To: design team
Subject: kick-off, training drone

Drone schools want a small drone that takes off and lands vertically, then cruises on a fixed wing. The schools own their fleets and students fly them, so every broken aircraft is repaired from the school's own budget.

What it must do:
- Carry an 80 g payload inside, and fly with or without it without ballast.
- Stay under 900 g at take-off, payload included. The schools' insurance stops there.
- Give at least 1.6 times the loaded weight in hover thrust.
- Fly for 12 minutes on one battery at about 14 m/s, one minute of that in hover.
- Measure at most 1.0 m in span and 750 mm in length, and travel in pieces no longer than 750 mm.
- Work outdoors in dry weather, in full sun and air up to 35 °C.

What it must fit:
- The schools' battery packs: four cells, 14.8 V, 1300 mAh, 34 × 72 × 29 mm, 145 g, XT60 plug.
- Their ground stations: data on 915 MHz, control on 2.4 GHz, with screw-on SMA antennas (1/4-36 thread).

Use and repair:
- The battery is changed without tools, and anyone standing by can see whether it is plugged in.
- An instructor changes a wing in five minutes with pocket tools. Wings, propellers and the main electronics are replaced without soldering or glue.

We plan 3,000 aircraft a year. Works cost should stay below US$400, without battery and tooling.

We have what a light-aircraft and model maker normally has: printing, machining, plastics and foam moulding, composite lay-up, sheet work, casting suppliers, toolmakers, and wiring and board assembly.

# The design

Positions use x to port, y aft from the wing's leading edge and z up from the belly, in mm.

**1. What one small battery allows**

I budget 730 g plus 80 g payload: 810 g, or 7.95 N. The pack holds 14.8 V × 1.3 Ah = 19.2 Wh, of which I spend 80%, 15.4 Wh.

Hover on three 127 mm propellers needs 7.95^1.5 / √(2 × 1.225 × 0.038) = 73 W ideally, about 150 W at 50% efficiency. That empties the pack in six minutes, so the wing must do most of the flying.

Load cases: 5 N from any rotor, a 3 g pull-up, and a 25 m/s dive for the control surfaces.

**2. Three rotors, two of them tilting**

Four fixed lift rotors and a pusher would avoid tilting. They need two more motor sets at 33 g and save two 9 g tilt servos with horns: about 860 g loaded, with four stopped propellers in cruise. I take two tilting front rotors and one fixed rear rotor.

- Thrust is 3 × 5 N = 15 N, 1.9 times the loaded weight.
- The front rotors stand 314 mm apart and 272 mm ahead of the rear one. Equal loads put the centre of gravity at y 42. I estimate y 38 empty and y 35 loaded, because the payload sits close by at y 12.
- Opposite tilts of 12° give 2 × 2.7 N × sin 12° × 0.157 m = 0.18 N·m of yaw. The rear rotor's unbalanced torque in hover is about 0.03 N·m.

**3. A foam wing that survives students**

The wing spans 878 mm and has 0.107 m². At 14 m/s it needs a lift coefficient of 7.95 / (120 × 0.107) = 0.62.

Printed skins 0.8 mm thick would weigh 0.21 kg for the wing alone. Moulded foam is lighter, takes knocks and suits the volume. Foam under 3 mm does not fill, so trailing edges are 3 mm thick before they round off.

- Spar: 6 × 4 mm carbon tube. At 3 g each side lifts 12 N, 180 mm outboard of the bush: 2.1 N·m, or 126 MPa.
- Beyond the spar's end at x 200, a 4 × 1 mm carbon strip sees about 240 MPa if it works alone. Both are modest for pultruded carbon, which bears some 1,000 MPa.
- Ailerons and elevator are moulded in one with their surfaces, on a foam web that the mould pinches to 0.6 mm. Separate hinges would add pieces and gluing.

**4. A wing that comes off with two screws**

A one-piece wing is 878 mm long, over the travel limit, and one broken tip scraps it all. Two halves slide on a common spar instead. Each takes two tongues of the wing carrier and two M2 screws, and its connector mates as it slides home.

Thrust acts 83 mm ahead of the spar, so it twists the wing by 0.42 N·m. A carbon sleeve with 45° plies brings this to the root. The tongues, 79.5 mm apart, take 5.2 N each. At 36.6 mm lever, a 7 × 3 mm tongue sees 18 MPa as a plain cantilever; PC-ABS yields at about 50 MPa. Fatigue at the tongue's sharp root corner still has to be worked out.

**5. Tilting without slop**

A pushrod would add play, so the servo lies flat in the nacelle and turns a U-shaped cage directly. Motor and propeller, 30 g at 26 mm, need 0.008 N·m against gravity. The servo gives 0.13 N·m continuously and 0.38 N·m at stall, which leaves room for air loads in transition.

Held at the servo side only, 5 N of thrust would pry the output with 0.057 N·m. An outrigger therefore carries the cage's other arm in a 2 × 5 × 2.3 mm ball bearing. Cage and nacelle are PA6-GF30.

**6. A boom sized by its wiring**

The tailplane's load in the dive, about 5 N at 234 mm from the socket, stresses a 12 × 10 mm carbon tube by only 13 MPa there, and by about 14 MPa at the hole where the motor leads come out. The leads set its size. The 3.5 mm cross spacers leave 3.25 mm above and below. An 8 × 6 mm tube would leave 1.25 mm, too little for 1.5 mm motor leads.

The rear propeller clears the fin by about 18 mm. The rear motor's saddle lifts off with two screws.

**7. Surfaces and their servos**

With a hinge coefficient of 0.3, the elevator needs 0.3 × 383 Pa × 0.306 × 0.033² = 0.038 N·m in the dive and 0.012 N·m in cruise. Its servo gives 0.083 N·m peak and 0.028 N·m continuously at the hinge. An aileron needs 0.016 N·m in the dive and has 0.091 N·m peak. The foam webs' own stiffness comes on top and has to be measured before the servos are settled.

**8. Reaching the battery and boards**

The canopy is held by magnets, so the battery needs no tools. It is smoked, translucent PC, and the XT60 pair lies on top of the pack beneath it. A screwed hatch opens over the autopilot, whose sockets face up. Cooling air enters through the canopy and leaves under the pod's tail. The front speed controllers have heat sinks in the rotor wash.

**How the pieces are made**

- Pod halves, wings, tailplane, fin: moulded foam, parted so that pockets open toward a mould half.
- Brackets, nacelles, cages, sockets, horns, covers: injection moulded, 24 per aircraft or 72,000 a year. Powder printing at $2 each would take $48 of the $400. Drafted walls and open undersides keep slides few.
- PC-ABS for most glued-in fittings; ASA for tail socket, pitot bush and horns, which stand in the open; PA6-GF30 for rotor and landing loads.
- Tray, fences, deck: laser-cut plywood. Boom and pivot spacers: turned brass. Pushrods: stainless wire.
- Power board: made here, with a 60 A fuse and supplies of 5 V and 6 V.
- Bought: motors, propellers, servos, speed controllers, autopilot, safety switch, radios, carbon, connectors.

**Leads and hoses**

- Wing leads run in channels under the wing to the root connector.
- Front motor leads are laced to the cage's driven arm and hang in a slack loop under the nacelle.
- Rear motor, elevator and compass leads run through the boom.
- Two hoses join the pitot tube to the airspeed sensor, which tells the autopilot when the wing can carry.

**Order of assembly**

1. Build tail, boom and rear rotor; draw the loom through before the spacers go in.
2. Lay the right antenna mount, tray, deck, carrier, boom socket and pitot bush into the right pod half; glue on the left half with its own mount.
3. Bond in the boom; fit boards and radios.
4. Glue the fittings into each wing; screw on nacelle and floor.
5. Slide in the spar, then the wings; fit four screws.
6. Fit hatch and propellers, then battery and canopy, so that no one handles a propeller with the pack plugged in.

**Check against the brief**

The plugs for the front speed controllers are still missing from the model that follows, and the drone is not released until they are in. The settings given below are loaded into every autopilot before its propellers go on.

- Payload 80 g: seat and strap provided. Flying without ballast: to be tested.
- Under 900 g: not shown yet. The budget gives 810 g. The dense foam, 150 g/L, may bring it to about 840 g; to be weighed.
- Thrust 1.6 times weight: to be tested. The motor rating gives 1.9. At 840 g, with the rotors trimmed for a centre of gravity at y 35, about 1.75 remains. Air at 35 °C is 6% thinner and leaves about 1.64, and wing and nacelles block part of the front rotors' wash. A loss of over 2% there misses the 1.6, so it has to be worked out before release, and stronger front motors or propellers fitted if needed.
- Span and length: met, 878 and 648 mm. Longest travelling piece: met, 648 mm.
- 12 minutes: to be tested. At a lift-to-drag ratio of 5 and 45% drive efficiency, cruise takes about 50 W, plus 4 W for the electronics, which gives some 15 minutes with the hover.
- Radio bands and SMA antennas: met, 915 MHz and 2.4 GHz through 1/4-36 sockets. Battery packs: the XT60 matches, but the tray's fences leave a 72 mm pack only 0.6 mm; the schools have to be asked for their packs' tolerance, and the fences spaced to suit.
- Battery without tools: met. Plug visible through the smoked canopy: to be tested in sun.
- Wing in five minutes: two screws; to be timed.
- No soldering or glue: met for wings, propellers, autopilot, the power board with its battery lead, and the rear speed controller, which has plugs and peel-off tape. Radios and satellite receiver lie on such tape too, but plugs for their antenna leads still have to be specified. Missed for the front speed controllers, which are soldered to their leads and bonded to the nacelle floors, so they are replaced with the wing. Their feed, signal and motor leads must get plugs, so that floor and controller change as one screwed-on piece; room for the plugs has to be worked out.
- Sun and 35 °C: to be tested. Motors and servos are unsealed, for dry weather only.
- 3,000 a year: the moulding processes suit it.
- $400: not costed; parts and assembly hours have to be summed before release. Moulded-in hinges and injection moulding serve it.

Trade-offs I propose, all open until the schools, who have yet to be asked, agree:
- The wing still twists by an estimated 1 to 2° at full thrust, to be tested.
- One failed rotor ends a hover. No sensor reports a stopped motor, so the autopilot, which is set to hover at no more than 30° of lean, stops the other two at 60°. The area to be kept clear of people under a hover has to be worked out.
- Tilted fully forward, the blades reach 11 mm below the belly, so that position is for flight only. Below 10 m the autopilot is set to stop the tilt at 45°, in landing as in take-off, which keeps the blades 32 mm above the belly.
- A front motor is a bench job, because its cage must come off. Surface servos are glued in.
- The battery has no cut-off, which would stop the rotors in flight; the XT60 is the only hard isolation, and at every battery change it is plugged in with the propellers on. A safety switch on the hatch, 110 mm from the nearest blade, is therefore wired to the autopilot, which is set to hold all motors off until it is pressed; after that only the transmitter can start them, once hands are clear.

design.py (build123d, millimetres) builds the pieces and their assembly, and ends with product, the parts list, where each made piece names the folder of its shop programs. Its other words: bodies: what moves as one, the first standing still; joins: how the copies of a body hold; joints: a tree, each at 0 in the pose drawn; loops: pins that close a linkage; cables: drawn only; order: each copy with the way it comes from, and how far; show: about six seconds of the product at work; limbs: a latch, tab or flap that bends as part of its piece; yearly: how many are made in a year; spec: the ratings, loads, sizes and flows of such a product; drives: what moves each axis; tools: tool points with their payload; balances: it walks, flies, swims or balances. Part 1 of 4:

FILE: design.py
import functools
import math
from bisect import bisect

from build123d import *

# Tilt-rotor VTOL aircraft. x runs along the span to port, y aft from the wing's leading edge, z up from the belly.

FIT = 0.1  # room round a piece that is glued in
PLAY = 0.3  # of a piece that slides in a moulded one
LEAD_IN = 0.3  # chamfer at the mouth of a seat
DRAFT = 2  # of pockets in moulded foam, degrees
TAPER, DEEP_TAPER = 1, 0.6  # draft of the injection mouldings, and of their deep ribs and bores, degrees
SHELL, RIB = 1.2, 1.1  # wall of the covers and shells, and a rib at its root
M2, M2_PITCH, M2_CLEAR, M2_HEAD_ROOM, M2_SINK = 2, 0.4, 2.2, 4.2, 4.5
M3, M3_PITCH, M3_CLEAR, INSERT_D, INSERT_LENGTH = 3, 0.5, 3.2, 3, 3

# Pod. Rows: y, half width, top, bottom, height of the widest line, fullness above it and below it
POD_ROWS = [
    (-183, 9.3, 28, 10.7, 19.5, 2, 2.3), (-178, 13, 32, 8.3, 20, 2.1, 2.6), (-168, 18.5, 38, 5.5, 21, 2.2, 2.8),
    (-150, 25.5, 46.3, 2.7, 23, 2.4, 3), (-125, 32.7, 53, 0.6, 26, 2.5, 3.2), (-100, 37.5, 57.5, 0, 29, 2.5, 3.6),
    (-70, 39.4, 61.2, 0, 32, 2.5, 4), (-35, 38.8, 63, 0, 35, 2.6, 4.2), (0, 37.8, 63, 0, 37, 3, 4.4),
    (40, 36.2, 63, 0.5, 39, 3.2, 4.4), (80, 33.2, 62.7, 6.5, 42, 2.8, 4), (115, 29.8, 61.2, 16.5, 44, 2.6, 3.4),
    (140, 25.7, 59, 25.5, 45.5, 2.5, 2.9), (160, 16.5, 56.5, 33, 46.5, 2.3, 2.4),
    (171, 9.5, 55.5, 37.3, 46.5, 2, 2)]  # 3 mm of foam stay round the boom
POD_STATIONS = [-183, -181, -178, -174, -168, -160, -150, -138, -124, -108, -90, -70, -50, -30, -10, 10, 30, 50, 70, 88, 104, 118, 130, 140, 149, 156, 162, 167, 171]
BAY_ROWS = [
    (-163, 13, 30, 10.5, 21, 3, 2.8), (-150, 19.5, 36, 7.8, 23, 3, 3), (-125, 27, 42, 5.6, 25, 3.5, 3.2),
    (-100, 31.8, 45, 5, 27, 4, 3.6), (-70, 33.7, 45, 5, 28, 4, 4), (-35, 33, 44, 5, 28, 4, 4.2), (0, 32, 42, 5, 27, 4, 4.4),
    (40, 30, 41.5, 5.5, 27, 4, 4.4), (80, 26.5, 41, 11.7, 29, 4, 4), (104, 23.5, 41, 18.5, 31, 4, 3.6)]
BAY_STATIONS = [-163, -150, -135, -118, -100, -80, -60, -40, -20, 0, 20, 40, 57, 73, 89, 104]
CROWN = math.tan(math.radians(1.5))  # top and belly fall away from the seam, for draft
NOSE_Y, POD_END = POD_ROWS[0][0], POD_ROWS[-1][0]
CANOPY_REAR = -35
CANOPY_EDGE = [(-35.6, 60.3), (-42, 56.8), (-54, 51.6), (-68, 46.4), (-86, 41.6), (-103, 37.2), (-120, 33.3), (-140, 30), (-160, 29.5), (-172, 31), (-181, 33.5)]  # y, z
CANOPY_SEAM_Y, CANOPY_RIB_DEPTH, CANOPY_RIB_FOOT = -99, 5, 34.5
CANOPY_MOUTH = [(-162, 12), (-150, 18.5), (-125, 26), (-100, 31), (-75, 32), (-60, 29.5), (-48, 24.5)]  # y, half width
INLET_Y, INLET_HALF, INLET_Z, INLET_LIP = (-148, -119), (2, 7.7), (45.5, 49.5), 54  # the ramp's front and rear end, and the height of the lip over it
MAGNET_D, MAGNET_H, MAGNET_BOSS_D, MAGNET_SEATS = 5, 2, 8, [(-168, 29.5), (-42, 55)]  # y, z
HATCH_EDGE = [(21.5, -1, 2), (21.5, 39, 3), (32.5, 43, 4), (32, 92, 20), (28.5, 105, 6), (14, 114, 20), (0, 116, 0)]  # x, y, corner radius
HATCH_ROWS = [(-20, 23, 0, 0.3), (26, 23, 0, 0.3), (40, 21, 0.8, 0.4), (50, 21.6, 1.3, 0.7), (65, 23.6, 1.6, 0.9), (80, 25.6, 1.8, 0.9), (92, 27, 1.7, 0.75), (103, 27.6, 1.4, 0.4),
              (116, 27, 0.2, 0.3), (132, 25, 0, 0.3)]  # y, x of the dome's edge, its rise over the pod's back, height of each of the two steps down to the ear
HATCH_STATIONS, HATCH_TREAD, HATCH_LEAN = (-16, -2, 12, 26, 36, 46, 57, 68, 80, 92, 104, 116, 130), 2.3, 0.15
HATCH_MOUTH_X, HATCH_MOUTH_Y = 19.4, (2, 108)
HATCH_GAP = 0.5  # a wing slides in under the hatch's edge
HATCH_SCREW_X, HATCH_SCREW_Y, HATCH_SEAT_Z, HATCH_BOSS_D = 18.3, 33, 59.5, 6.1
OUTLET_HALF, OUTLET_Y = 12, (95, 103)  # cooling air leaves here

# Wing. Rows: x, leading edge y and z, trailing edge y and z, thickness, thickness of the trailing edge
EDGE = 3  # the thinnest foam that fills; from there a trailing edge runs out over the same length
WING_ROWS = [
    (20, -11, 51.5, 143.3, 46, 14.5, 3.6), (32, -11, 51.5, 142.1, 46, 14.4, 3.6), (40, -7.7, 51.5, 141.3, 46.1, 13.8, 3.3),
    (50, -2.5, 51.5, 140.3, 46.2, 12.9, EDGE), (66, 0, 51.5, 138.7, 46.2, 12.2, EDGE), (100, 0, 51.5, 135.4, 46.2, 11.9, EDGE),
    (380, 0, 51.5, 107.9, 46.2, 9.2, EDGE), (404, 0, 51.5, 105.5, 46.2, 9, EDGE), (412, 3.6, 52, 104.9, 46.3, 8, EDGE),
    (420, 19.5, 54.7, 104.2, 47.3, 5.6, EDGE), (428, 45.5, 59, 103.6, 51, 2.6, EDGE), (434, 73, 63.2, 103, 58.5, 1.5, EDGE), (437.5, 91, 66.1, 102.8, 65, 1.2, EDGE),
    (439.2, 100.2, 68.2, 102.2, 68.2, 0.2, 0.6)]  # the tip thins to a point
WING_STATIONS = [(20, 32), (32, 38, 44, 51, 58, 66), (66, 404), (404, 408, 412, 415), (415, 420, 425, 429, 432, 435, 436.5, 437.5, 438.4, 439.2)]  # root, fillet, panel, corner, tip
TIP_CANT = [(20, 0), (415, 0), (428, 32), (434, 48), (439, 50)]  # x, angle: the sections stand square to the tip's rise
CAMBER, CAMBER_AT = 0.022, 0.3
ROOT_EDGE = [(-16, 37), (-11, 35), (-1.5, 30), (12, 25.8), (33, 22.6), (53, 22.6), (78, 25.3), (103, 27), (124, 27.3), (148, 23.5)]  # y, x of the crease between wing and pod
WING_SCREW_X, WING_SCREWS = 56, [(15.5, 56.5, 10), (95, 53.3, 6)]  # y, z under the head, length
TONGUE_WIDTH, TONGUE_Z, TONGUE_END, TONGUE_LAND = 7, (46.8, 49.8), 60.5, 53  # its socket's roof bears on it from TONGUE_LAND outward
CARRIER_Z, CARRIER_FRAME, CARRIER_RIB_TOP, SPAR_BUSH_X = (44.5, 55.5), 2, 58.5, (15, 21.5)
ROOT_PLATE_X, ROOT_PLATE_Z, POST_D = (38, 62), (45.5, 46.7), 4.6
SPAR_Y, SPAR_Z, SPAR_D, SPAR_BORE, SPAR_LENGTH = 35, 52.2, 6, 4, 400
SLEEVE_D, SLEEVE_X = 7, (25, 200)
STRIP_Y, STRIP_THICK, STRIP_X, STRIP_Z = 42.5, 1, (110, 385), (50, 54)
PLUG_X, PLUG_Y, PLUG_WIDTH, PLUG_HEIGHT, PLUG_LENGTH, SOCKET_LENGTH = 27, 57, 20, 6.5, 10, 12  # x where they meet
PLUG_PIN, SHROUD_LENGTH, SHROUD_WALL, SOCKET_FLOAT = 5, 6, 0.8, 0.5  # the shroud centres the floating socket before the pins touch
CONTACT_GRIP = 0.04  # a sprung contact is that much smaller than its pin
CHANNEL_WIDTH, CHANNEL_TOP = 8, 51.2  # for the leads under the wing
AILERON_LEAD_Y, AILERON_LEAD_WIDTH = 59.5, 2.4  # its channel grips the lead
AILERON_X, AILERON_HINGE = (170, 325), (91, 50.9)  # y, z
SURFACE_THROW, SURFACE_GAP = 20, 1.2
WEB_WIDTH, WEB_THICK, HINGE_BEVEL = 0.5, 0.6, 9  # a live hinge: the mould pinches the foam to a web between two grooves

# Surface servos and their links
SERVO_Y, SERVO_THICK, SERVO_HEIGHT, SERVO_HUMP = (-8, 12), 8, 16, 1.2  # about the output
SERVO_EAR, SERVO_EAR_Z = 2.6, (-1.7, -0.9)
ARM_Z, ARM_THICK, ARM_HOLE, ARM_REACH = 3, 1.4, 1.2, 12  # the arm's middle lies ARM_Z above the case
AILERON_SERVO, AILERON_ARM = (242, 55, 49.2), 12  # where the output leaves the case, and the length of its arm
ROD_D, ROD_PITCH, ROD_THREAD = 1.2, 0.25, 6  # M1.2: half a turn of a ball socket trims an aileron by 0.5 degrees
HORN_THICK, HORN_FOOT, HORN_FOOT_Y = ARM_THICK, 7, (7, 18)  # the foot lies that far behind the hinge
AILERON_HORN_SEAT, ELEVATOR_HORN_SEAT = 46.4, 49.6
ELEVATOR_SERVO, ELEVATOR_ARM = (-17.3, 368, 54.6), 9  # the stopper stands in the arm's second hole
WIRE_D = 0.8  # the elevator's pushrod
STOPPER_D, STOPPER_HEIGHT, STOPPER_WIRE, STOPPER_PLAY, WIRE_PAST = 3, 4, 1.6, 0.15, 2.2  # the wire crosses it that high, and stands out past it
CLEVIS_LENGTH, CLEVIS_FORK, CLEVIS_GAP, CLEVIS_JAW, CLEVIS_HEIGHT, CLEVIS_PIN, CLEVIS_SHANK = 11, 5, 1.8, 0.7, 2.6, 1.5, 2
BALL_D, BALL_RISE, BALL_SOCKET_THREAD, ROD_END = 2.5, 3, (3, 8), 4  # a rod ends ROD_END short of each ball
STUD_D, STUD_PITCH, STUD_LENGTH, STUD_HOLE = 1.6, 0.35, 3.2, 1.7

# Nacelles, about their own middle plane; outboard is +x
NACELLE_X, NACELLE_WIDTH, NACELLE_Y, NACELLE_Z, NACELLE_RADIUS = 157, 19.2, (-57, 26.5), (46.4, 59.6), 2.4
SADDLE_WIDTH, SADDLE_Y = 24.6, (5, 29.5)  # the seat in the wing begins at the first y
FLOOR_TOP, NACELLE_WALL = 48.3, 1
SEAT_Z, SEAT_WALL = (46.5, 55.7), 2  # the seat's cradle round the spar's sleeve
BOSS_D = 4.6  # the shell stands in the seat on its walls and four bosses
NACELLE_SCREW_X, NACELLE_SCREW_Y, NACELLE_SCREW_Z, TAPPING_PILOT, TAPPING_CLEAR = 7.8, (9.5, 24), 46.2, 1.7, 2.4
LEAD_SLOT_Y, LEAD_SLOT_SIZE, LEAD_ROOF_Z = -22.5, (7.5, 4), 55.4  # the slot also lets air in
TILT_Y, TILT_Z, TILT_RANGE = -48.3, 52.3, [-12, 90]
TILT_SERVO_X, TILT_SERVO_Y, TILT_SERVO_THICK = (-8.4, 8.4), (-4.5, 19), 8  # the stock 23.5 x 16.8 x 8 wing servo, about the tilt axis
TILT_EAR, TILT_EAR_X, TILT_EAR_HOLE = 2.9, (3.4, 4.4), 1.6  # its two plain ears lie in slots between the shell's ribs
FLOOR_SCREW_X, FLOOR_SCREW_Y = 6.5, -27.1  # they draw the floor up against the servo
SPLINE_D, SPLINE_END = 3.9, 11.2
OUTRIGGER_X, OUTRIGGER_Y, OUTRIGGER_Z, OUTRIGGER_RADIUS = (-18.1, -13.1), (-11, -20, -25), (46.4, 55.3), 4.2  # y of its root, its corner and the gap's end
BEARING_BORE, BEARING_D, BEARING_WIDTH, BEARING_PLAY, SPACER_D, SPACER_BORE = 2, 5, 2.3, 0.03, 3, 2.05  # 682ZZ
CAGE_WIDTH, CAGE_LENGTH, CAGE_WALL, CAGE_TOP, CAGE_RADIUS, CAGE_CORNER, SHAFT_RELIEF = 25.2, 21, 2.5, 14.7, 4.3, 1, 6
TILT_HORN_HUB, TILT_HORN_TIP, TILT_HORN_REACH = 2.5, 1.2, 12  # radii, and the distance between them
TILT_HORN_HOLES = (5, 10)  # the motor's leads are laced to the cage through them

# Rotors
MOTOR_D, MOTOR_RIM, MOTOR_SEAT, MOTOR_BASE, STATOR_D = 27, (2.3, 13.5), 17.5, 24, 22
MOTOR_CROSS, MOTOR_CROSS_ANGLE = (12, 16), 37  # the stock 12 x 16 cross of four M2, turned to fit the rear mount
MOTOR_TAP_DEPTH, SHAFT_D, SHAFT_END = 3, 5, 29  # M5 shaft
PROP_D, HUB_D, HUB_HEIGHT = 127, 16.4, 5.5
BLADE_ROWS = [(6, 4, 35, 2.4), (10.5, 6, 42, 2), (15, 10.6, 40, 1.6), (21, 10, 36, 1.5), (32, 7.9, 30, 1.3), (47, 5.8, 24, 1), (PROP_D / 2, 4, 19, 0.7)]  # radius, chord, angle, thickness
BLADE_Z, BLADE_STATIONS = 3.8, (6, 9, 12, 15, 18, 23, 32, 47, PROP_D / 2)
SPINNER = [(7.3, 0), (6, 3), (4.3, 6), (2.4, 8.7), (0, 10)]  # radius, height
BLADE_ANGLES = {"left": -29.4, "right": -31.4, "rear": -31.1}
ESC_SIZE, ESC_Y = (12, 20, 4.5), -9
SINK_SIZE, SINK_BASE, SINK_FINS, SINK_FIN = (9, 18, 6), 1.2, 4, 0.8  # under each front speed controller, in the rotor's wash

# Boom and tail
BOOM_D, BOOM_WALL, BOOM_Y, BOOM_Z = 12, 1, (122, 294), 46.5
BOOM_SOCKET_Y, BOOM_SOCKET_D, BOOM_KEY_Y, BOOM_KEY_HALF, BOOM_KEY_THICK = (116, 146), 15.4, (125, 133), 10.5, 2.2
REAR_Y, MOUNT_SIZE, MOUNT_LENGTH, MOUNT_RADIUS, MOUNT_SCREW_SEAT = 224, 18, 21, 1.3, 1.5
BOOM_NOTCH = (2, 3)  # width and length: it clocks the boom in its socket
BOOM_SPACER_D, BOOM_SPACER_LENGTH, BOOM_SPACER_THREAD = 3.5, 11.6, 4.5
MOUNT_KEY_TOP = -3.4  # from the boom's axis
BOOM_LEAD_Y, LEAD_SLEEVE = 241.5, (5, 6, 3)  # bore, outside and length of the sleeve in the leads' hole
LEG_Y, LEG_FOOT, LEG_THICK, LEG_BAR, LEG_CLIP_TOP = (238, 260.5), (24.2, 249.5, 2), 3, 3.8, 45  # the foot's x, front y and z
LEG_WINDOW_Z, LEG_HIP = 12, (4, 41.5)  # x and z
TAIL_SOCKET_D, TAIL_SOCKET_Y, TAIL_SCREW_Y, TAIL_SCREW_X, TAIL_PRONG = 18.2, (266, 398.5), (272.5, 288), 8.8, 15.2
TAIL_SLIT, TAIL_CHANNEL_WIDTH, TAIL_CHANNEL_END = 1.4, 10.6, 396  # in the socket's underside
TAIL_Z, TAIL_TONGUE, TAIL_TONGUE_Y = 48, (45.4, 50.8), 334
TAIL_ROOT, TAIL_TIP = (0, 325.5, TAIL_Z, 434.5, TAIL_Z, 7, EDGE), (166, 380.7, TAIL_Z, 434.5, TAIL_Z, 4.6, EDGE)
FIN_ROOT, FIN_TIP = (55, 296.8, 0, 397.3, 0, 6.5, EDGE), (162.5, 340.5, 0, 397.3, 0, 4.7, EDGE)  # as the wing's rows, from z
FIN_TENON_WIDTH, FIN_TENON_Y, FIN_TENON_DEPTH = 3.6, (303, 380), 2.6
ELEVATOR_X, ELEVATOR_HINGE = (-153, 153), (401.3, 50.6)
TAIL_ROD_Y, TAIL_ROD_D, TAIL_ROD_LENGTH = 390, 2, 270
TAIL_LEAD, TAIL_NOTCH = (354, 41.2), 3.5  # y, z and width of the notches for the leads of servo and compass
TAIL_CONNECTOR, TAIL_CONNECTOR_Y = (8, 10, 3.9), (311, 342)  # elevator servo, compass
COMPASS_AT, COMPASS_SIZE = (22, 354, 46.4), (12, 10)  # under the tailplane, 110 mm from the nearest power lead

# Antennas and pitot tube
GNSS_Y, GNSS_Z, GNSS_D, GNSS_HEIGHT, GNSS_FOOT_D, GNSS_FOOT = 24, 63.5, 15.6, 37, 17, 10
ANTENNA_X, ANTENNA_Y, ANTENNA_Z, ANTENNA_FOOT_D, ANTENNA_FOOT, ANTENNA_ELBOW, ANTENNA_D, ANTENNA_LENGTH = 38.8, -29.5, 34.2, 8.6, 14, 19.8, 7, 70
SMA_D, SMA_HOLE, SMA_PITCH, SMA_BARREL, SMA_MATE = 6.35, 6.5, 25.4 / 36, 12, 5  # SMA bulkhead, 1/4-36; an antenna bottoms on it after SMA_MATE
SMA_FLATS, SMA_FLANGE, SMA_STUB, SMA_NUT_FLATS, SMA_NUT = 8, 2, 4.5, 7.9, 1.8
SMA_PANEL, SMA_COLLAR_D, SMA_WELL_D, ANTENNA_HOLE = 2.5, 12, 12, 9.6  # the wall that its nut clamps, and what lies round it
ANTENNA_MOUNT_Y, ANTENNA_MOUNT_Z = (-72, -20), (20, 41)
PITOT_Z, PITOT_D, PITOT_Y, BUSH_D, BUSH_NOSE = 19.4, 4, (-213, -156), 7.2, 3.5

# Equipment
PLY = 2
TRAY_Z, TRAY_EDGE = 7, [(-124, 19), (-94, 26), (26, 26)]  # y, half width
TRAY_WINDOW, TRAY_WINDOW_Y = (20, 17), (-108, -79, -35)
BATTERY_SIZE, BATTERY_Y = (34, 72, 29), -55
PAYLOAD_Y, PAYLOAD_END = 12, 22  # its seat lies between the battery and the deck, under the hatch, near the centre of gravity
STRAPS, STRAP_THICK, STRAP_SLOT, STRAP_CHANNEL_Z = {"battery": (-60, 16), "payload": (PAYLOAD_Y, 12)}, 1.5, 3.5, 4  # y, width
FENCE_WIDTH, FENCE_HEIGHT, FENCE_TAB = 24, 3.5, 12
XT60_Y, XT60_SIZE, XT60_PITCH = -85, (15.6, 16, 8.2), 7.2  # the pair hangs on its leads and lies on the pack, where both halves can be gripped
SENSOR_AT = (-25.8, -82, 16.5)  # on edge beside the battery
RADIO_Y, RECEIVER_Y = -54, -47  # on the antenna mounts, under the canopy
DECK_Z, DECK_HALF, DECK_Y, LEDGE_X = 15, 24, (33, 85), 20
STACK_Y, STACK_PITCH, STACK_SPACER = 57.8, 30.5, 7  # a key reaches its screws between the spar and the wing sockets
STANDOFF, STANDOFF_FLATS, STACK_FLUTE = 8, 5.5, 5.9  # the screws' heads pass the carrier in flutes
BOARD_HALF, BOARD_Y, BOARD_THICK, BOARD_RADIUS = 22, (-32, 35), 1.6, 3  # y about the middle of the stack
BATTERY_PADS, FEED_X = (3.6, -3.6), {"left": 12.5, "right": -12.5, "rear": 0}  # x of plus and minus, and of each motor's XT30
XT30_SIZE, XT30_PITCH, XT30_BASE, XT30_NOSE, XT30_PLUG = (10.2, 5.2), 5, 4, 5.5, 12
SUPPLY_X, SUPPLY_Y = 11.5, 23.5  # upright sockets of the 5 V rail, to port, and the 6 V rail, behind the autopilot
PAD_ROWS, PAD_HOLES = (-28.5, 30.7), (3, 1.8)  # y and hole of the battery's row and the motors'
AUTOPILOT_SIZE, GROMMET_HEIGHT, PORT_ROWS, PORT_HEIGHT = 37, 4, (8, 13), 4  # its sockets face up, in rows that far from its middle
REAR_ESC_Y, GNSS_RECEIVER_AT = 88, (0, 84, 60)
SWITCH_AT, SWITCH_PANEL, SWITCH_PAD_D = (-8, 50), 2.5, 12  # safety switch: x and y on the hatch, and the flat seat that its nut clamps
SWITCH_D, SWITCH_PITCH, SWITCH_BUSH, SWITCH_BODY, SWITCH_NUT = 6, 0.75, 6, (8, 8.5), (8, 2)  # its thread, width and depth of its body, flats and height of its nut

# Sizes that follow from those above
CAGE_INSIDE = CAGE_WIDTH / 2 - CAGE_WALL
PIVOT_INSERT_X = -CAGE_WIDTH / 2 - PLAY  # the insert stands that proud of the cage, and the spacer bears on it
SPACER_LENGTH = PIVOT_INSERT_X - OUTRIGGER_X[0] - BEARING_WIDTH
TAIL_CHANNEL_TOPS = (TAIL_TONGUE[1], TAIL_TONGUE[0] - SHELL)  # ahead of the tailplane, and under it
MOTOR_HOLES = [tuple(Vector(MOTOR_CROSS[k % 2] / 2, 0).rotate(Axis.Z, MOTOR_CROSS_ANGLE + 90 * k))[:2] for k in range(4)]
STACK_HOLES = [(sx * STACK_PITCH / 2, sy * STACK_PITCH / 2) for sx in (-1, 1) for sy in (-1, 1)]
BOOM_SCREW_Y = (REAR_Y, *TAIL_SCREW_Y)
SEAT_TOP, HATCH_SCREW_Z = FLOOR_TOP + SHELL, HATCH_SEAT_Z + SHELL
SMA_FLANGE_X, SMA_FLANGE_Z = ANTENNA_X + SMA_MATE - SMA_BARREL, GNSS_Z + SMA_MATE - SMA_BARREL
SWITCH_Z = GNSS_Z - 2 * FIT - SWITCH_PANEL
ANTENNA_MOUNT_X = (SMA_FLANGE_X + SMA_PANEL - SHELL, SMA_FLANGE_X + SMA_PANEL)
FENCE_Y = (*(BATTERY_Y + way * (BATTERY_SIZE[1] / 2 + PLAY + PLY / 2) for way in (-1, 1)), PAYLOAD_END + PLY / 2)
STRAP_X = BATTERY_SIZE[0] / 2 + STRAP_SLOT / 2 - 2 * FIT
BOOM_LEAD_D = LEAD_SLEEVE[1] + FIT
MOUNT_TOP, MOUNT_LEAN = BOOM_Z + MOUNT_SIZE / 2, MOUNT_SIZE / 2 * math.tan(math.radians(TAPER))
TRAY_TOP, DECK_TOP = TRAY_Z + PLY, DECK_Z + PLY
BOARD_Z = DECK_TOP + STANDOFF
BOARD_TOP = BOARD_Z + BOARD_THICK
FRONT_PADS_Y, REAR_PADS_Y = (STACK_Y + y for y in PAD_ROWS)
XT60_Z = TRAY_TOP + BATTERY_SIZE[2] + XT60_SIZE[2] / 2
AUTOPILOT_Z = BOARD_TOP + STACK_SPACER
PLUG_Z = ROOT_PLATE_Z[1] + PLUG_HEIGHT / 2
AILERON_HORN_X, AILERON_LINK_Z = AILERON_SERVO[0] + ARM_Z, AILERON_SERVO[2] - AILERON_ARM
AILERON_LINK_X = AILERON_HORN_X + ARM_THICK / 2 + BALL_RISE
AILERON_ROD = AILERON_HINGE[0] - AILERON_SERVO[1] - 2 * ROD_END
ELEVATOR_LINK_X, ELEVATOR_LINK_Z = ELEVATOR_SERVO[0] + ELEVATOR_ARM, ELEVATOR_SERVO[2] + ARM_Z + ARM_THICK / 2 + STOPPER_WIRE
ELEVATOR_ROD = ELEVATOR_HINGE[0] - CLEVIS_FORK - 1 - ELEVATOR_SERVO[1] + WIRE_PAST
CUT = Mode.SUBTRACT


# ---------------------------------------------------------------- features that many pieces use

def about(middle, size):
    return middle - size / 2, middle + size / 2


def block(xs, ys, zs, mode=Mode.ADD):
    """A box between the given limits."""
    with Locations((sum(xs) / 2, sum(ys) / 2, sum(zs) / 2)):
        Box(*(abs(b - a) for a, b in (xs, ys, zs)), mode=mode)


def round_bar(start, end, d):
    way = Vector(end) - Vector(start)
    return Solid.make_cylinder(d / 2, way.length, Plane(origin=start, z_dir=way))


def along_x(outline, xs):
    """An outline in y and z, extruded from one x to another."""
    return Solid.extrude(Plane.YZ.offset(xs[0]) * outline.faces()[0], (xs[1] - xs[0], 0, 0))


def along_z(outline, zs):
    return Solid.extrude(Plane.XY.offset(zs[0]) * outline.faces()[0], (0, 0, zs[1] - zs[0]))


def outline(*runs):
    """A face inside straight lines through the points; a list of points among them is a smooth curve."""
    ends = [(r[0], r[-1]) if isinstance(r, list) else (r, r) for r in runs]
    curves = [Edge.make_spline([Vector(p) for p in r]) for r in runs if isinstance(r, list)]
    lines = [Edge.make_line(a[1], b[0]) for a, b in zip(ends, ends[1:] + ends[:1])]
    return Face(Wire(curves + lines))


def rounded_outline(corners):
    """A face with corners (u, v, radius)."""
    face = outline(*[c[:2] for c in corners])
    for u, v, radius in corners:
        if radius:
            face = face.fillet_2d(radius, [face.vertices().sort_by_distance((u, v, 0))[0]])
    return face


def teardrop(big, small, reach):
    """Two circles, the small one reach above the big one, and the tangents between them."""
    lean = math.asin((big - small) / reach)
    c, s = math.cos(lean), math.sin(lean)
    a, b = (big * c, big * s), (small * c, reach + small * s)
    left_a, left_b = (-a[0], a[1]), (-b[0], b[1])
    return Face(Wire([Edge.make_line(a, b), Edge.make_three_point_arc(b, (0, reach + small), left_b), Edge.make_line(left_b, left_a), Edge.make_three_point_arc(left_a, (0, -big), a)]))


def pocket(xs, ys, floor, mouth):
    """A drafted pocket in foam that widens from its floor to its mouth."""
    grow = abs(mouth - floor) * math.tan(math.radians(DRAFT))
    rims = [Wire.make_polygon([(xs[0] - g, ys[0] - g, z), (xs[1] + g, ys[0] - g, z), (xs[1] + g, ys[1] + g, z), (xs[0] - g, ys[1] + g, z)]) for g, z in ((0, floor), (grow, mouth))]
    return Solid.make_loft(rims, ruled=True)


def groove(xs, y, z, d, mouth):
    """A drafted groove with a round floor, for a rod along x that is laid in from its mouth."""
    r, grow = d / 2, abs(z - mouth) * math.tan(math.radians(DRAFT))
    flanks = Wire.make_polygon([(y - r, z), (y - r - grow, mouth), (y + r + grow, mouth), (y + r, z)], close=False)
    return along_x(Face(Wire([*flanks.edges(), Edge.make_three_point_arc((y + r, z), (y, z + math.copysign(r, z - mouth)), (y - r, z))])), xs)


def drafted(face, ends, plane=Plane.XY, angle=TAPER):
    """An outline in that plane, extruded from one height to another, toward which it narrows; a negative angle widens it."""
    base, way = plane.offset(ends[0]), plane.z_dir * (ends[1] - ends[0])
    prism = Solid.extrude(base * face, way)
    walls = [wall for wall in prism.faces() if abs(wall.normal_at().dot(plane.z_dir)) < 0.5]
    return prism.draft(walls, Plane(base.origin, z_dir=way), angle)


def wedge(us, vs, ends, plane=Plane.XY, angle=TAPER):
    """A drafted box."""
    return drafted(outline((us[0], vs[0]), (us[1], vs[0]), (us[1], vs[1]), (us[0], vs[1])), ends, plane, angle)


def parted(us, vs, ends, parting, plane=Plane.XY):
    """A box that is drafted both ways from the mould's parting."""
    return [wedge(us, vs, (parting, end), plane) for end in ends]


def pin(start, end, d, angle=TAPER):
    """A drafted boss or core pin: d across at its start, and narrower at its end; a negative angle widens it."""
    way = Vector(end) - Vector(start)
    return Solid.make_cone(d / 2, d / 2 - way.length * math.tan(math.radians(angle)), way.length, Plane(origin=start, z_dir=way))


def mirrored(shape):
    with BuildPart() as other:
        add(shape.mirror(Plane.YZ))
    return other.part


# ---------------------------------------------------------------- the skin

def between(rows, at):
    """The row at any station, on curves that pass through the given rows and never overshoot them."""
    steps = [b[0] - a[0] for a, b in zip(rows, rows[1:])]
    rates = [[(v - u) / h for u, v in zip(a[1:], b[1:])] for a, b, h in zip(rows, rows[1:], steps)]
    inner = [[3 * (g + h) / ((2 * h + g) / p + (h + 2 * g) / q) if p * q > 0 else 0 for p, q in zip(a, b)] for a, b, g, h in zip(rates, rates[1:], steps, steps[1:])]
    slopes = [rates[0], *inner, rates[-1]]
    k = min(max(bisect([r[0] for r in rows], at) - 1, 0), len(steps) - 1)
    t, h = (at - rows[k][0]) / steps[k], steps[k]
    return [(1 + 2 * t) * (1 - t) ** 2 * a + t * (1 - t) ** 2 * h * p + t * t * (3 - 2 * t) * b + t * t * (t - 1) * h * q for a, b, p, q in zip(rows[k][1:], rows[k + 1][1:], slopes[k], slopes[k + 1])]


def edge_run(y0, y1, edge):
    return min(edge, (y1 - y0) / 6)


def foil_height(y, side, y0, z0, y1, z1, thick, edge, camber):
    """Height of an aerofoil's upper (1) or lower (-1) face: a NACA four-digit thickness on a cambered line."""
    u = min(max((y - y0) / (y1 - edge_run(y0, y1, edge) - y0), 0), 1)
    half = 5 * thick * (0.2969 * math.sqrt(u) - 0.126 * u - 0.3516 * u ** 2 + 0.2843 * u ** 3 - 0.1036 * u ** 4) + edge / 2 * math.sqrt(u)
    arch = 1 - ((u - CAMBER_AT) / (CAMBER_AT if u < CAMBER_AT else 1 - CAMBER_AT)) ** 2
    return z0 + (z1 - z0) * u + camber * (y1 - y0) * arch + side * half


def foil(x, *row, camber=0.0, cant=0.0):
    """A section at x. With cant, its thickness leans inboard by that angle."""
    y0, z0, y1, z1, _, edge = row
    run, up = edge_run(y0, y1, edge), Vector(0, 0, 1).rotate(Axis.Y, -cant)
    points = []
    for k in range(-9, 10):
        y, z = y0 + (y1 - run - y0) * (k / 9) ** 2, z0 + (z1 - z0) * (k / 9) ** 2
        points.append(Vector(x, y, z) + up * (foil_height(y, (k > 0) - (k < 0), *row, camber) - z))
    bulge = Vector(0, 4 * run / 3, 0)
    return Wire([Edge.make_spline(points, parameters=list(range(len(points)))), Edge.make_bezier(points[-1], points[-1] + bulge, points[0] + bulge, points[0])])


def wing_height(x, y, side=1):
    return foil_height(y, side, *between(WING_ROWS, x), CAMBER)


def wing_line(x, ys, side, lift=0.0):
    """Points (y, z) on the wing's upper or lower face, closer together at the first y."""
    return [(y, wing_height(x, y, side) + lift) for y in (ys[0] + (ys[1] - ys[0]) * (k / 8) ** 2 for k in range(9))]


def pod_height(x, y):
    half, top, _, mid, above, _ = between(POD_ROWS, y)
    return mid + max(1 - (x / half) ** above, 0) ** (1 / above) * (top - mid - CROWN * x)


def pod_section(rows, y, wall=0.0):
    """The port half of the outline across the pod."""
    half, top, bottom, mid, above, below = between(rows, y)
    rates = [(b - a) / 2 for a, b in zip(between(rows, y - 1), between(rows, y + 1))]
    half, top, bottom = (size + way * wall * math.hypot(1, rate) for size, way, rate in zip((half, top, bottom), (-1, -1, 1), rates))
    points = []
    for k in range(-8, 9):
        high, n = (top - mid, above) if k > 0 else (mid - bottom, below)
        c, s = math.cos(k * math.pi / 16) * (abs(k) < 8), math.sin(k * math.pi / 16)
        r = (c ** n + abs(s) ** n) ** (-1 / n)
        points.append(Vector(half * r * c, y, mid + r * s * (high - CROWN * half * r * c)))
    return Wire([Edge.make_spline(points, parameters=list(range(len(points)))), Edge.make_line(points[-1], points[0])])


@functools.cache
def pod_body(wall=0.0):
    return Solid.make_loft([pod_section(POD_ROWS, y, wall) for y in POD_STATIONS])


@functools.cache
def wing_body():
    with BuildPart() as wing:
        for stations in WING_STATIONS:
            add(Solid.make_loft([foil(x, *between(WING_ROWS, x), camber=CAMBER, cant=between(TIP_CANT, x)[0]) for x in stations]))
    return wing.part.solid()


@functools.cache
def tail_body():
    return Solid.make_loft([foil(-TAIL_TIP[0], *TAIL_TIP[1:]), foil(*TAIL_ROOT), foil(*TAIL_TIP)], ruled=True)


def fin_section(row):
    return foil(*row).rotate(Axis.Y, -90)


def fin_tenon():
    return wedge(about(0, FIN_TENON_WIDTH), FIN_TENON_Y, (FIN_ROOT[0], FIN_ROOT[0] - FIN_TENON_DEPTH))


def canopy_zone(gap=0.0):
    """All that lies above the canopy's edge."""
    edge = [(y, z + gap) for y, z in CANOPY_EDGE]
    return along_x(outline(edge, (edge[-1][0], 75), (CANOPY_REAR - gap, 75), (CANOPY_REAR - gap, 62.5)), (-5, 50))


def hatch_bed(x, y):
    """The hatch lies on the pod's back, and beside it on the wing's root."""
    return max(pod_height(x, y), wing_height(max(x, WING_ROWS[0][0]), y))


def dome_height(x, y):
    edge, rise, _ = between(HATCH_ROWS, y)
    return pod_height(x, y) + rise * (x / edge) ** 4


def dome_line(y, width, lift):
    points = [Vector(x, y, dome_height(x, y) + lift) for x in (width * k / 6 for k in range(7))]
    return Edge.make_spline(points, parameters=list(range(len(points))))


def hatch_faces(y, reach):
    """The port half of the hatch's upper face and of its underside at y: the dome, two steps and the ear, out to x = reach."""
    edge, _, step = between(HATCH_ROWS, y)
    over, under = dome_line(y, edge, FIT), dome_line(y, edge - 1.5 * SHELL, -SHELL)
    tread, ear = (over @ 1).Z - step, (over @ 1).Z - 2 * step
    steps = [(edge + HATCH_LEAN, tread), (edge + HATCH_TREAD, tread), (edge + HATCH_TREAD + HATCH_LEAN, ear), (reach, ear)]
    soffit = [(edge + HATCH_TREAD - SHELL, ear - SHELL - FIT), (reach, ear - SHELL - FIT)]
    return [[line, *Wire.make_polygon([line @ 1, *[(x, y, z) for x, z in corners]], close=False).edges()] for line, corners in ((over, steps), (under, soffit))]


def hatch_layer(low, high):
    """The port half of a layer that lies between two heights over the hatch's bed."""
    sections = []
    for y in range(-6, 127, 11):
        under, over = ([Vector(x, y, hatch_bed(x, y) + lift) for x in range(0, 37, 4)] for lift in (low, high))
        curves = [Edge.make_spline(p, parameters=list(range(len(p)))) for p in (under, over)]
        sections.append(Wire([curves[0], Edge.make_line(under[-1], over[-1]), curves[1], Edge.make_line(over[0], under[0])]))
    return Solid.make_loft(sections)


def hatch_zone(gap=0.0):
    front = HATCH_EDGE[0][1]
    edge = [(x + gap * bool(x), y + gap * (1 if y > PLUG_Y else -1), r) for x, y, r in HATCH_EDGE]
    return along_z(rounded_outline([(0, front - gap, 0), *edge]), (48, 75))


@functools.cache
def hatch_recess():
    return (hatch_layer(-SHELL, 8) & hatch_zone(2 * FIT)).solid()


def outboard_of_root(gap=0.0):
    edge = [(x - gap, y) for y, x in ROOT_EDGE]
    return along_z(outline(edge, (450, edge[-1][1]), (450, edge[0][1])), (30, 80))


def surface_slits(xs, hinge):
    """They free both ends of a control surface."""
    return [Solid.make_box(SURFACE_GAP, 60, 30, Plane((x, hinge[0] - WEB_WIDTH / 2, hinge[1] - 15))) for x in (xs[0] - SURFACE_GAP, xs[1])]


def hinge_groove(xs, hinge, side):
    """The groove over (1) or under (-1) the web of a live hinge."""
    (y, z), depth = hinge, 10
    floor, half, flare = z + side * WEB_THICK / 2, WEB_WIDTH / 2, depth * math.tan(math.radians(HINGE_BEVEL))
    section = outline((y - half, floor), (y + half, floor), (y + half + flare, floor + side * depth), (y - half - flare, floor + side * depth))
    return along_x(section, (xs[0] - SURFACE_GAP, xs[1] + SURFACE_GAP))


def horn_seat(x, hinge, floor, mouth):
    return pocket(about(x, HORN_FOOT + 2 * FIT), (hinge[0] + HORN_FOOT_Y[0] - FIT, hinge[0] + HORN_FOOT_Y[1] + FIT), floor, mouth)


# ---------------------------------------------------------------- pod

def tray_outline(gap=0.0):
    right = [(half + gap, y + gap * (1 if y > 0 else -1)) for y, half in TRAY_EDGE]
    return outline(*right, *[(-x, y) for x, y in reversed(right)])


@functools.cache
def pod_outside():
    """The port half with all that is moulded from outside."""
    x0, (y0, _, y1, z1, *_) = WING_ROWS[0][0], between(WING_ROWS, WING_ROWS[0][0])
    under = wing_line(x0, (y0, y1), -1, -FIT)
    with BuildPart() as pod:
        add(pod_body())
        add(canopy_zone(), mode=CUT)
        add(along_x(outline([(y - FIT, z) for y, z in under], (y1 + 2, z1), (y1 + 2, 75), (y0 - FIT, 75)), (x0, 50)) & outboard_of_root(FIT), mode=CUT)  # the wing's seat
        add(hatch_recess(), mode=CUT)
        through = (HATCH_MOUTH_X - 2, 40)
        for y, _, _ in WING_SCREWS:
            block(through, about(y, TONGUE_WIDTH + 2 * FIT), (TONGUE_Z[0] - FIT, TONGUE_Z[1] + FIT), CUT)
        block(through, about(PLUG_Y, PLUG_WIDTH + 2 * SOCKET_FLOAT), about(PLUG_Z, PLUG_HEIGHT + 2 * SOCKET_FLOAT), CUT)
        block(through, (HATCH_SCREW_Y - 3.2, SPAR_Y + 4.5), (SPAR_Z - 4.5, 70), CUT)  # for the spar's tube and the hatch's boss
        add(round_bar((SMA_FLANGE_X, ANTENNA_Y, ANTENNA_Z), (45, ANTENNA_Y, ANTENNA_Z), ANTENNA_HOLE), mode=CUT)
    return pod.part


@functools.cache
def pod_room():
    """All that is moulded from the seam."""
    mouth = [(half, y) for y, half in CANOPY_MOUTH]
    with BuildPart() as room:
        add(Solid.make_loft([pod_section(BAY_ROWS, y) for y in BAY_STATIONS]))
        block((LEDGE_X, 40), DECK_Y, (0, DECK_Z), CUT)  # ledge under the deck
        add(along_z(outline(mouth, (0, mouth[-1][1]), (0, mouth[0][1])), (24, 70)))
        block((0, HATCH_MOUTH_X), HATCH_MOUTH_Y, (34, 70))
        add(along_z(tray_outline(2 * FIT), (TRAY_Z, 20)))
        block((0, DECK_HALF + 2 * FIT), (DECK_Y[0] - 2 * FIT, DECK_Y[1] + 2 * FIT), (DECK_Z, 26))
        block((0, OUTLET_HALF), (DECK_Y[1], OUTLET_Y[0]), (DECK_Z, 26))
        block((0, OUTLET_HALF), OUTLET_Y, (0, 26))
        for y, z in MAGNET_SEATS:
            block((0, MAGNET_D), (y - 4.2, y + 7) if y < CANOPY_SEAM_Y else (y - 7, y + 4.2), (z, z + 12))
            add(round_bar((0, y, z - MAGNET_H), (0, y, z + 1), MAGNET_D + FIT))
        add(round_bar((0, NOSE_Y - 1, PITOT_Z), (0, BAY_ROWS[0][0] + 1, PITOT_Z), BUSH_D + FIT))
        block((0, ANTENNA_MOUNT_X[1]), *[(low - FIT, high + FIT) for low, high in (ANTENNA_MOUNT_Y, ANTENNA_MOUNT_Z)])
        for y, width in STRAPS.values():  # each strap runs free in a channel under the tray
            side = STRAP_X + STRAP_SLOT / 2
            section = rounded_outline([(0, STRAP_CHANNEL_Z, 0), (side, STRAP_CHANNEL_Z, 3), (side, TRAY_TOP, 0), (0, TRAY_TOP, 0)])
            extrude(Plane.XZ.offset(-y) * section, amount=width / 2 + 2, both=True)
        add(round_bar((0, HATCH_MOUTH_Y[1] - 1, BOOM_Z), (0, POD_END + 1, BOOM_Z), BOOM_D + FIT))
        add(round_bar((0, BOOM_SOCKET_Y[0], BOOM_Z), (0, BOOM_SOCKET_Y[1], BOOM_Z), BOOM_SOCKET_D + FIT))
        block((0, BOOM_KEY_HALF + FIT), (BOOM_KEY_Y[0] - FIT, BOOM_KEY_Y[1] + FIT), about(BOOM_Z, BOOM_KEY_THICK + FIT))
    return room.part


@functools.cache
def make_pod_left():
    with BuildPart() as pod:
        add(pod_outside())
        add(pod_room(), mode=CUT)
    return pod.part


def make_pod_right():
    return mirrored(make_pod_left())


def inlet(grow):
    """The canopy's sunk air inlet, or with grow the wall round it. It is open at the rear, under the lip."""
    (front, rear), (narrow, wide), (low, high), top = INLET_Y, INLET_HALF, INLET_Z, 58
    flare, slant = (wide - narrow) / (rear - front), 0.15
    side = [(narrow + grow, front - grow), (wide + grow + 2 * flare, rear + 2)]
    plan = outline(*side, *[(-x, y) for x, y in reversed(side)])
    ramp = outline((front - 3, low - grow), (front, low - grow), (rear + slant * (high - grow - INLET_LIP), high - grow), (rear + slant * (top - INLET_LIP), top), (front - 3, top))
    return drafted(plan, (top, 40)) & along_x(ramp, (-12, 12))


@functools.cache
def whole_pod(wall):
    return pod_body(wall) + pod_body(wall).mirror(Plane.YZ)


def make_canopy():
    rib_half = between(CANOPY_MOUTH, CANOPY_SEAM_Y)[0]
    with BuildPart() as fittings:  # a rib whose legs centre the canopy in the mouth, and a hollow boss for each magnet
        add(wedge(about(0, 2 * rib_half), about(CANOPY_SEAM_Y, 1.7), (58, CANOPY_RIB_FOOT), angle=DEEP_TAPER))
        arch = Solid.extrude(Face(pod_section(POD_ROWS, CANOPY_SEAM_Y, 2 * CANOPY_RIB_DEPTH)).moved(Pos(0, -2, CANOPY_RIB_DEPTH - 2)), (0, 4, 0))
        add([arch, arch.mirror(Plane.YZ)], mode=CUT)
        for y, z in MAGNET_SEATS:
            add(pin((0, y, z + 12), (0, y, z), MAGNET_BOSS_D))
            add([round_bar((0, y, z), (0, y, z + MAGNET_H), MAGNET_D + 2 * FIT), pin((0, y, z), (0, y, z + 12), MAGNET_D - 0.4)], mode=CUT)
        add(inlet(SHELL))
        add(whole_pod(SHELL / 2), mode=Mode.INTERSECT)
    with BuildPart() as seam:
        block((-1, 45), about(CANOPY_SEAM_Y, 0.6), (25, 65))
        add(pod_body(0.15), mode=CUT)
    with BuildPart() as canopy:
        add(pod_body())
        add(canopy_zone(FIT), mode=Mode.INTERSECT)
        add([pod_body(SHELL), seam.part], mode=CUT)
        mirror(about=Plane.YZ)
        add(fittings.part)
        add(inlet(0), mode=CUT)
    return canopy.part


def countersink(top, way):
    """Room for a countersunk M2 screw whose head's face lies at top; way points along its shank."""
    place = Plane(origin=top, z_dir=way)
    profile = outline((0, -2), (2.3, -2), (2.3, 0.05), (2.24, 0.05), (M2_CLEAR / 2, 1.15), (M2_CLEAR / 2, 6), (0, 6))
    return place * Solid.revolve(Plane.XZ * profile, 360, Axis.Z)


def sma_boss():
    """A wall from z = 0 up for an SMA bulkhead's nut to clamp, and under it a collar that keys the flange: what is added, and what is cut."""
    hexagon = along_z(RegularPolygon(SMA_FLATS / 2 + FIT, 6, major_radius=False, mode=Mode.PRIVATE), (-SMA_FLANGE, 0))
    return pin((0, 0, SMA_PANEL), (0, 0, -SMA_FLANGE), SMA_COLLAR_D), [hexagon, round_bar((0, 0, 0), (0, 0, SMA_PANEL), SMA_HOLE)]


def hatch_recesses():
    """Moulded from above: the screws' counterbores, the safety switch's hole, and the well in which the socket's nut lies under the antenna."""
    bores = [round_bar((x, y, floor), (x, y, GNSS_Z), d) for x, y in HATCH_SCREWS for floor, d in ((HATCH_SCREW_Z, M2_HEAD_ROOM - 2 * FIT), (HATCH_SEAT_Z, M2_CLEAR))]
    return [*bores, round_bar((*SWITCH_AT, SWITCH_Z), (*SWITCH_AT, GNSS_Z), SWITCH_D + 2 * FIT), pin((0, GNSS_Y, SMA_FLANGE_Z + SMA_PANEL), (0, GNSS_Y, GNSS_Z), SMA_WELL_D, -TAPER)]


def make_hatch():
    (_, y, z), at, rim = GNSS_RECEIVER_AT, Pos(0, GNSS_Y, SMA_FLANGE_Z), GNSS_Z - 2 * FIT
    boss, bores = sma_boss()
    faces = [hatch_faces(station, 37) for station in HATCH_STATIONS]
    sections = [Wire([*over, Edge.make_line(over[-1] @ 1, under[-1] @ 1), *reversed(under), Edge.make_line(under[0] @ 0, over[0] @ 0)]) for over, under in faces]
    with BuildPart() as hatch:
        add(Solid.make_loft(sections))
        add(hatch_zone(), mode=Mode.INTERSECT)
        add(pin((HATCH_SCREW_X, HATCH_SCREW_Y, dome_height(HATCH_SCREW_X, HATCH_SCREW_Y) - SHELL / 2), (HATCH_SCREW_X, HATCH_SCREW_Y, HATCH_SEAT_Z), HATCH_BOSS_D))
        mirror(about=Plane.YZ)
        add([wedge(about(0, 18), about(y + dy, SHELL), (z + 1.7, z)) for dy in (-6, 6)])  # ribs that carry the satellite receiver
        add(round_bar((0, GNSS_Y, rim - 1.3), (0, GNSS_Y, rim), GNSS_FOOT_D))
        add([at * boss, pin((0, GNSS_Y, rim - 1), (0, GNSS_Y, SMA_FLANGE_Z + SHELL), SMA_WELL_D + 2.2 * SHELL)])
        add([pin((*SWITCH_AT, SWITCH_Z + SWITCH_PANEL / 2), (*SWITCH_AT, end), SWITCH_PAD_D) for end in (SWITCH_Z, SWITCH_Z + SWITCH_PANEL)])  # flat seat for the safety switch
        for tool in (*(at * bore for bore in bores), *hatch_recesses()):
            add(tool, mode=CUT)
    return hatch.part


@functools.cache
def make_antenna_mount_left():  # spreads the antenna's torque over the pod's wall, and carries a radio
    at = Plane((SMA_FLANGE_X, ANTENNA_Y, ANTENNA_Z), x_dir=(0, 1, 0), z_dir=(1, 0, 0))
    boss, bores = sma_boss()
    with BuildPart() as mount:
        add(along_x(rounded_outline([(ANTENNA_MOUNT_Y[a], ANTENNA_MOUNT_Z[b], 2) for a, b in ((0, 0), (1, 0), (1, 1), (0, 1))]), ANTENNA_MOUNT_X))
        add(at * boss)
        add([at * bore for bore in bores], mode=CUT)
    return mount.part


def make_antenna_mount_right():
    return mirrored(make_antenna_mount_left())

def carrier_side_cores():
    """Moulded from the port side: the spar's bush with its lead-in, the seat of the wing's socket, and the window for its leads."""
    (inner, mouth), back, bore, reach = SPAR_BUSH_X, PLUG_X - SOCKET_LENGTH, SPAR_D + 2 * FIT, 80
    return [pin((inner, SPAR_Y, SPAR_Z), (reach, SPAR_Y, SPAR_Z), bore, -DEEP_TAPER), pin((mouth - 0.4, SPAR_Y, SPAR_Z), (mouth, SPAR_Y, SPAR_Z), bore, -45),
            round_bar((mouth, SPAR_Y, SPAR_Z), (reach, SPAR_Y, SPAR_Z), bore + 1.6),
            wedge(about(PLUG_Y, PLUG_WIDTH + 2 * SOCKET_FLOAT), about(PLUG_Z, PLUG_HEIGHT + 2 * SOCKET_FLOAT), (back, reach), Plane.YZ, -TAPER),
            wedge(about(PLUG_Y, PLUG_WIDTH - 3), about(PLUG_Z, PLUG_HEIGHT - 2), (back, back - SHELL), Plane.YZ)]


def spar_guide():
    """Between its bushes the spar runs under a half pipe."""
    return round_bar((-SPAR_BUSH_X[0], SPAR_Y, SPAR_Z), (SPAR_BUSH_X[0], SPAR_Y, SPAR_Z), SPAR_D + 2 * FIT)


def make_wing_carrier():  # a frame round the hatch's mouth, open in the middle for payload and plugs
    cheek, (inner, mouth) = (HATCH_MOUTH_X - CARRIER_FRAME, HATCH_MOUTH_X), SPAR_BUSH_X
    front, rear, wall = HATCH_MOUTH_Y[0] + FIT, HATCH_MOUTH_Y[1] - FIT, SOCKET_FLOAT + SHELL
    with BuildPart() as carrier:
        add(round_bar((0, SPAR_Y, SPAR_Z), (mouth, SPAR_Y, SPAR_Z), SPAR_D + 2.8))
        block((0, inner), about(SPAR_Y, 10), (40, SPAR_Z), CUT)
        add(parted(cheek, (front, rear), CARRIER_Z, SPAR_Z))
        rib = outline((HATCH_SCREW_Y, CARRIER_Z[1]), (WING_SCREWS[1][0], CARRIER_Z[1]), (PLUG_Y + PLUG_WIDTH, CARRIER_RIB_TOP), (HATCH_SCREW_Y, CARRIER_RIB_TOP))
        add(along_x(rib, cheek) & wedge(cheek, (front, rear), (SPAR_Z, CARRIER_RIB_TOP)))  # bridges the window of the wing's socket
        for ys in ((front, front + CARRIER_FRAME), (rear - CARRIER_FRAME, rear)):
            add(parted(about(0, 2 * HATCH_MOUTH_X), ys, CARRIER_Z, SPAR_Z))
        for y, _, _ in WING_SCREWS:  # tongues that the wing screws go into
            fore, aft = about(y, TONGUE_WIDTH)
            add(along_z(rounded_outline([(sum(cheek) / 2, fore, 0), (TONGUE_END, fore, 2.5), (TONGUE_END, aft, 2.5), (sum(cheek) / 2, aft, 0)]), TONGUE_Z))
            add(round_bar((WING_SCREW_X, y, TONGUE_Z[0]), (WING_SCREW_X, y, TONGUE_Z[1]), INSERT_D), mode=CUT)
        add(pin((HATCH_SCREW_X, HATCH_SCREW_Y, SPAR_Z), (HATCH_SCREW_X, HATCH_SCREW_Y, HATCH_SEAT_Z), 2 * INSERT_D + 0.2))
        add(round_bar((HATCH_SCREW_X, HATCH_SCREW_Y, HATCH_SEAT_Z - INSERT_LENGTH - 0.3), (HATCH_SCREW_X, HATCH_SCREW_Y, HATCH_SEAT_Z), INSERT_D), mode=CUT)
        add(parted((PLUG_X - SOCKET_LENGTH - SHELL, cheek[1]), about(PLUG_Y, PLUG_WIDTH + 2 * wall), about(PLUG_Z, PLUG_HEIGHT + 2 * wall), SPAR_Z))  # seat of the wing's socket
        flutes = [pin((STACK_PITCH / 2, y, SPAR_Z), (STACK_PITCH / 2, y, end), STACK_FLUTE, -DEEP_TAPER) for y in about(STACK_Y, STACK_PITCH) for end in (CARRIER_Z[0], CARRIER_RIB_TOP)]
        for tool in (*carrier_side_cores(), spar_guide(), *flutes):
            add(tool, mode=CUT)
        split(bisect_by=Plane.YZ)
        mirror(about=Plane.YZ)
        add(groove(about(rear, 3 * CARRIER_FRAME), 0, BOOM_Z, BOOM_D - 2 * BOOM_WALL, 40).rotate(Axis.Z, 90), mode=CUT)  # arch over the boom's leads
    return carrier.part


def make_boom_socket():
    parting = BOOM_KEY_Y[0]
    with BuildPart() as socket:
        add([pin((0, parting, BOOM_Z), (0, end, BOOM_Z), BOOM_SOCKET_D, DEEP_TAPER) for end in BOOM_SOCKET_Y])
        add(wedge(about(BOOM_Z, BOOM_KEY_THICK), about(0, 2 * BOOM_KEY_HALF), BOOM_KEY_Y, Plane.ZX))  # two fins key it in the foam
        add(boom_seat(BOOM_SOCKET_Y[1], BOOM_Y[0]), mode=CUT)
        add(pin((0, BOOM_Y[0], BOOM_Z), (0, BOOM_SOCKET_Y[0], BOOM_Z), BOOM_D - 2 * BOOM_WALL, -10), mode=CUT)  # flared for the leads
        block(about(0, BOOM_NOTCH[0]), (BOOM_Y[0], BOOM_Y[0] + BOOM_NOTCH[1]), (BOOM_Z + BOOM_D / 2 - BOOM_WALL, BOOM_Z + BOOM_D / 2 + 0.5))  # lug for the boom's notch
    return socket.part


def boom_seat(mouth, floor):
    """A drafted bore for the boom, with a lead-in."""
    r, depth = (BOOM_D + FIT / 2) / 2, abs(floor - mouth)
    wide = r + depth * math.tan(math.radians(DEEP_TAPER))
    profile = outline((0, 0), (wide + LEAD_IN, 0), (wide, LEAD_IN), (r, depth), (0, depth))
    return Plane((0, mouth, BOOM_Z), z_dir=(0, floor - mouth, 0)) * Solid.revolve(Plane.XZ * profile, 360, Axis.Z)


def make_pitot_bush():
    rim, length = (POD_ROWS[0][2] - POD_ROWS[0][3]) / 2, BAY_ROWS[0][0] - NOSE_Y
    bore, lean = (PITOT_D + FIT) / 2, length * math.tan(math.radians(DEEP_TAPER))
    with BuildPart() as bush:
        with BuildSketch(Plane.XY):  # radius, y
            add(outline((bore + lean, length), (BUSH_D / 2 - lean - LEAD_IN, length), (BUSH_D / 2 - lean, length - LEAD_IN), (BUSH_D / 2, 0),
                        [(rim, 0), (rim - 1.2, -0.6 * BUSH_NOSE), (rim - 3, -BUSH_NOSE)], (4.7, -BUSH_NOSE), (4.3, -1), (bore, -1)))
        revolve(axis=Axis.Y)
    return bush.part


def make_battery_tray():
    with BuildPart() as tray:
        with BuildSketch() as plan:
            add(tray_outline())
            fillet(plan.vertices(), 2)
            for y, width in STRAPS.values():
                with Locations((-STRAP_X, y), (STRAP_X, y)):
                    SlotOverall(width + 4, STRAP_SLOT, rotation=90, mode=CUT)
            with Locations(*[(0, y) for y in FENCE_Y]):
                Rectangle(FENCE_TAB + 2 * FIT, PLY + FIT, mode=CUT)
            with Locations(*[(0, y) for y in TRAY_WINDOW_Y]):
                RectangleRounded(*TRAY_WINDOW, 4, mode=CUT)
        extrude(amount=PLY)
    return tray.part


def make_tray_fence():  # stops battery or payload fore and aft
    half, tab = FENCE_WIDTH / 2, FENCE_TAB / 2
    with BuildPart() as fence:
        with BuildSketch():
            add(rounded_outline([(-tab, -PLY, 0), (tab, -PLY, 0), (tab, 0, 0), (half, 0, 0), (half, FENCE_HEIGHT, 1.5), (-half, FENCE_HEIGHT, 1.5), (-half, 0, 0), (-tab, 0, 0)]))
        extrude(amount=PLY)
    return fence.part


def make_avionics_deck():
    with BuildPart() as deck:
        with BuildSketch():
            with Locations((0, sum(DECK_Y) / 2 - STACK_Y)):
                RectangleRounded(2 * DECK_HALF, DECK_Y[1] - DECK_Y[0], 3)
            with Locations((0, REAR_ESC_Y - STACK_Y)):  # tail for the rear speed controller, in the cooling air
                RectangleRounded(ESC_SIZE[1] + 3, ESC_SIZE[0] + 2, 2)
            with Locations(*STACK_HOLES):
                Circle(M3_CLEAR / 2, mode=CUT)
            RectangleRounded(21, 34, 5, mode=CUT)
        extrude(amount=PLY)
    return deck.part


def make_power_board():
    with BuildPart() as board:
        with BuildSketch():
            with Locations((0, sum(BOARD_Y) / 2)):
                RectangleRounded(2 * BOARD_HALF, BOARD_Y[1] - BOARD_Y[0], BOARD_RADIUS)
            with Locations(*STACK_HOLES):
                Circle(M3_CLEAR / 2, mode=CUT)
            for xs, y, d in zip((BATTERY_PADS, [pole for x in FEED_X.values() for pole in about(x, XT30_PITCH)]), PAD_ROWS, PAD_HOLES):
                with Locations(*[(x, y) for x in xs]):
                    Circle(d / 2, mode=CUT)
        extrude(amount=BOARD_THICK)
    return board.part


# ---------------------------------------------------------------- wings

def root_plate_ends():
    return WING_SCREWS[0][0] - TONGUE_WIDTH / 2 - SHELL - FIT, WING_SCREWS[1][0] + TONGUE_WIDTH / 2 + SHELL + FIT


@functools.cache
def wing_outside():
    """The port wing in plan: cut to the pod's side, with its notch for the nacelle and the slits at the aileron's ends."""
    with BuildPart() as wing:
        add(wing_body())
        add(outboard_of_root(), mode=Mode.INTERSECT)
        add(surface_slits(AILERON_X, AILERON_HINGE), mode=CUT)
        block(about(NACELLE_X, SADDLE_WIDTH + 2 * FIT), (-5, SADDLE_Y[1] + FIT), (35, 70), CUT)
    return wing.part
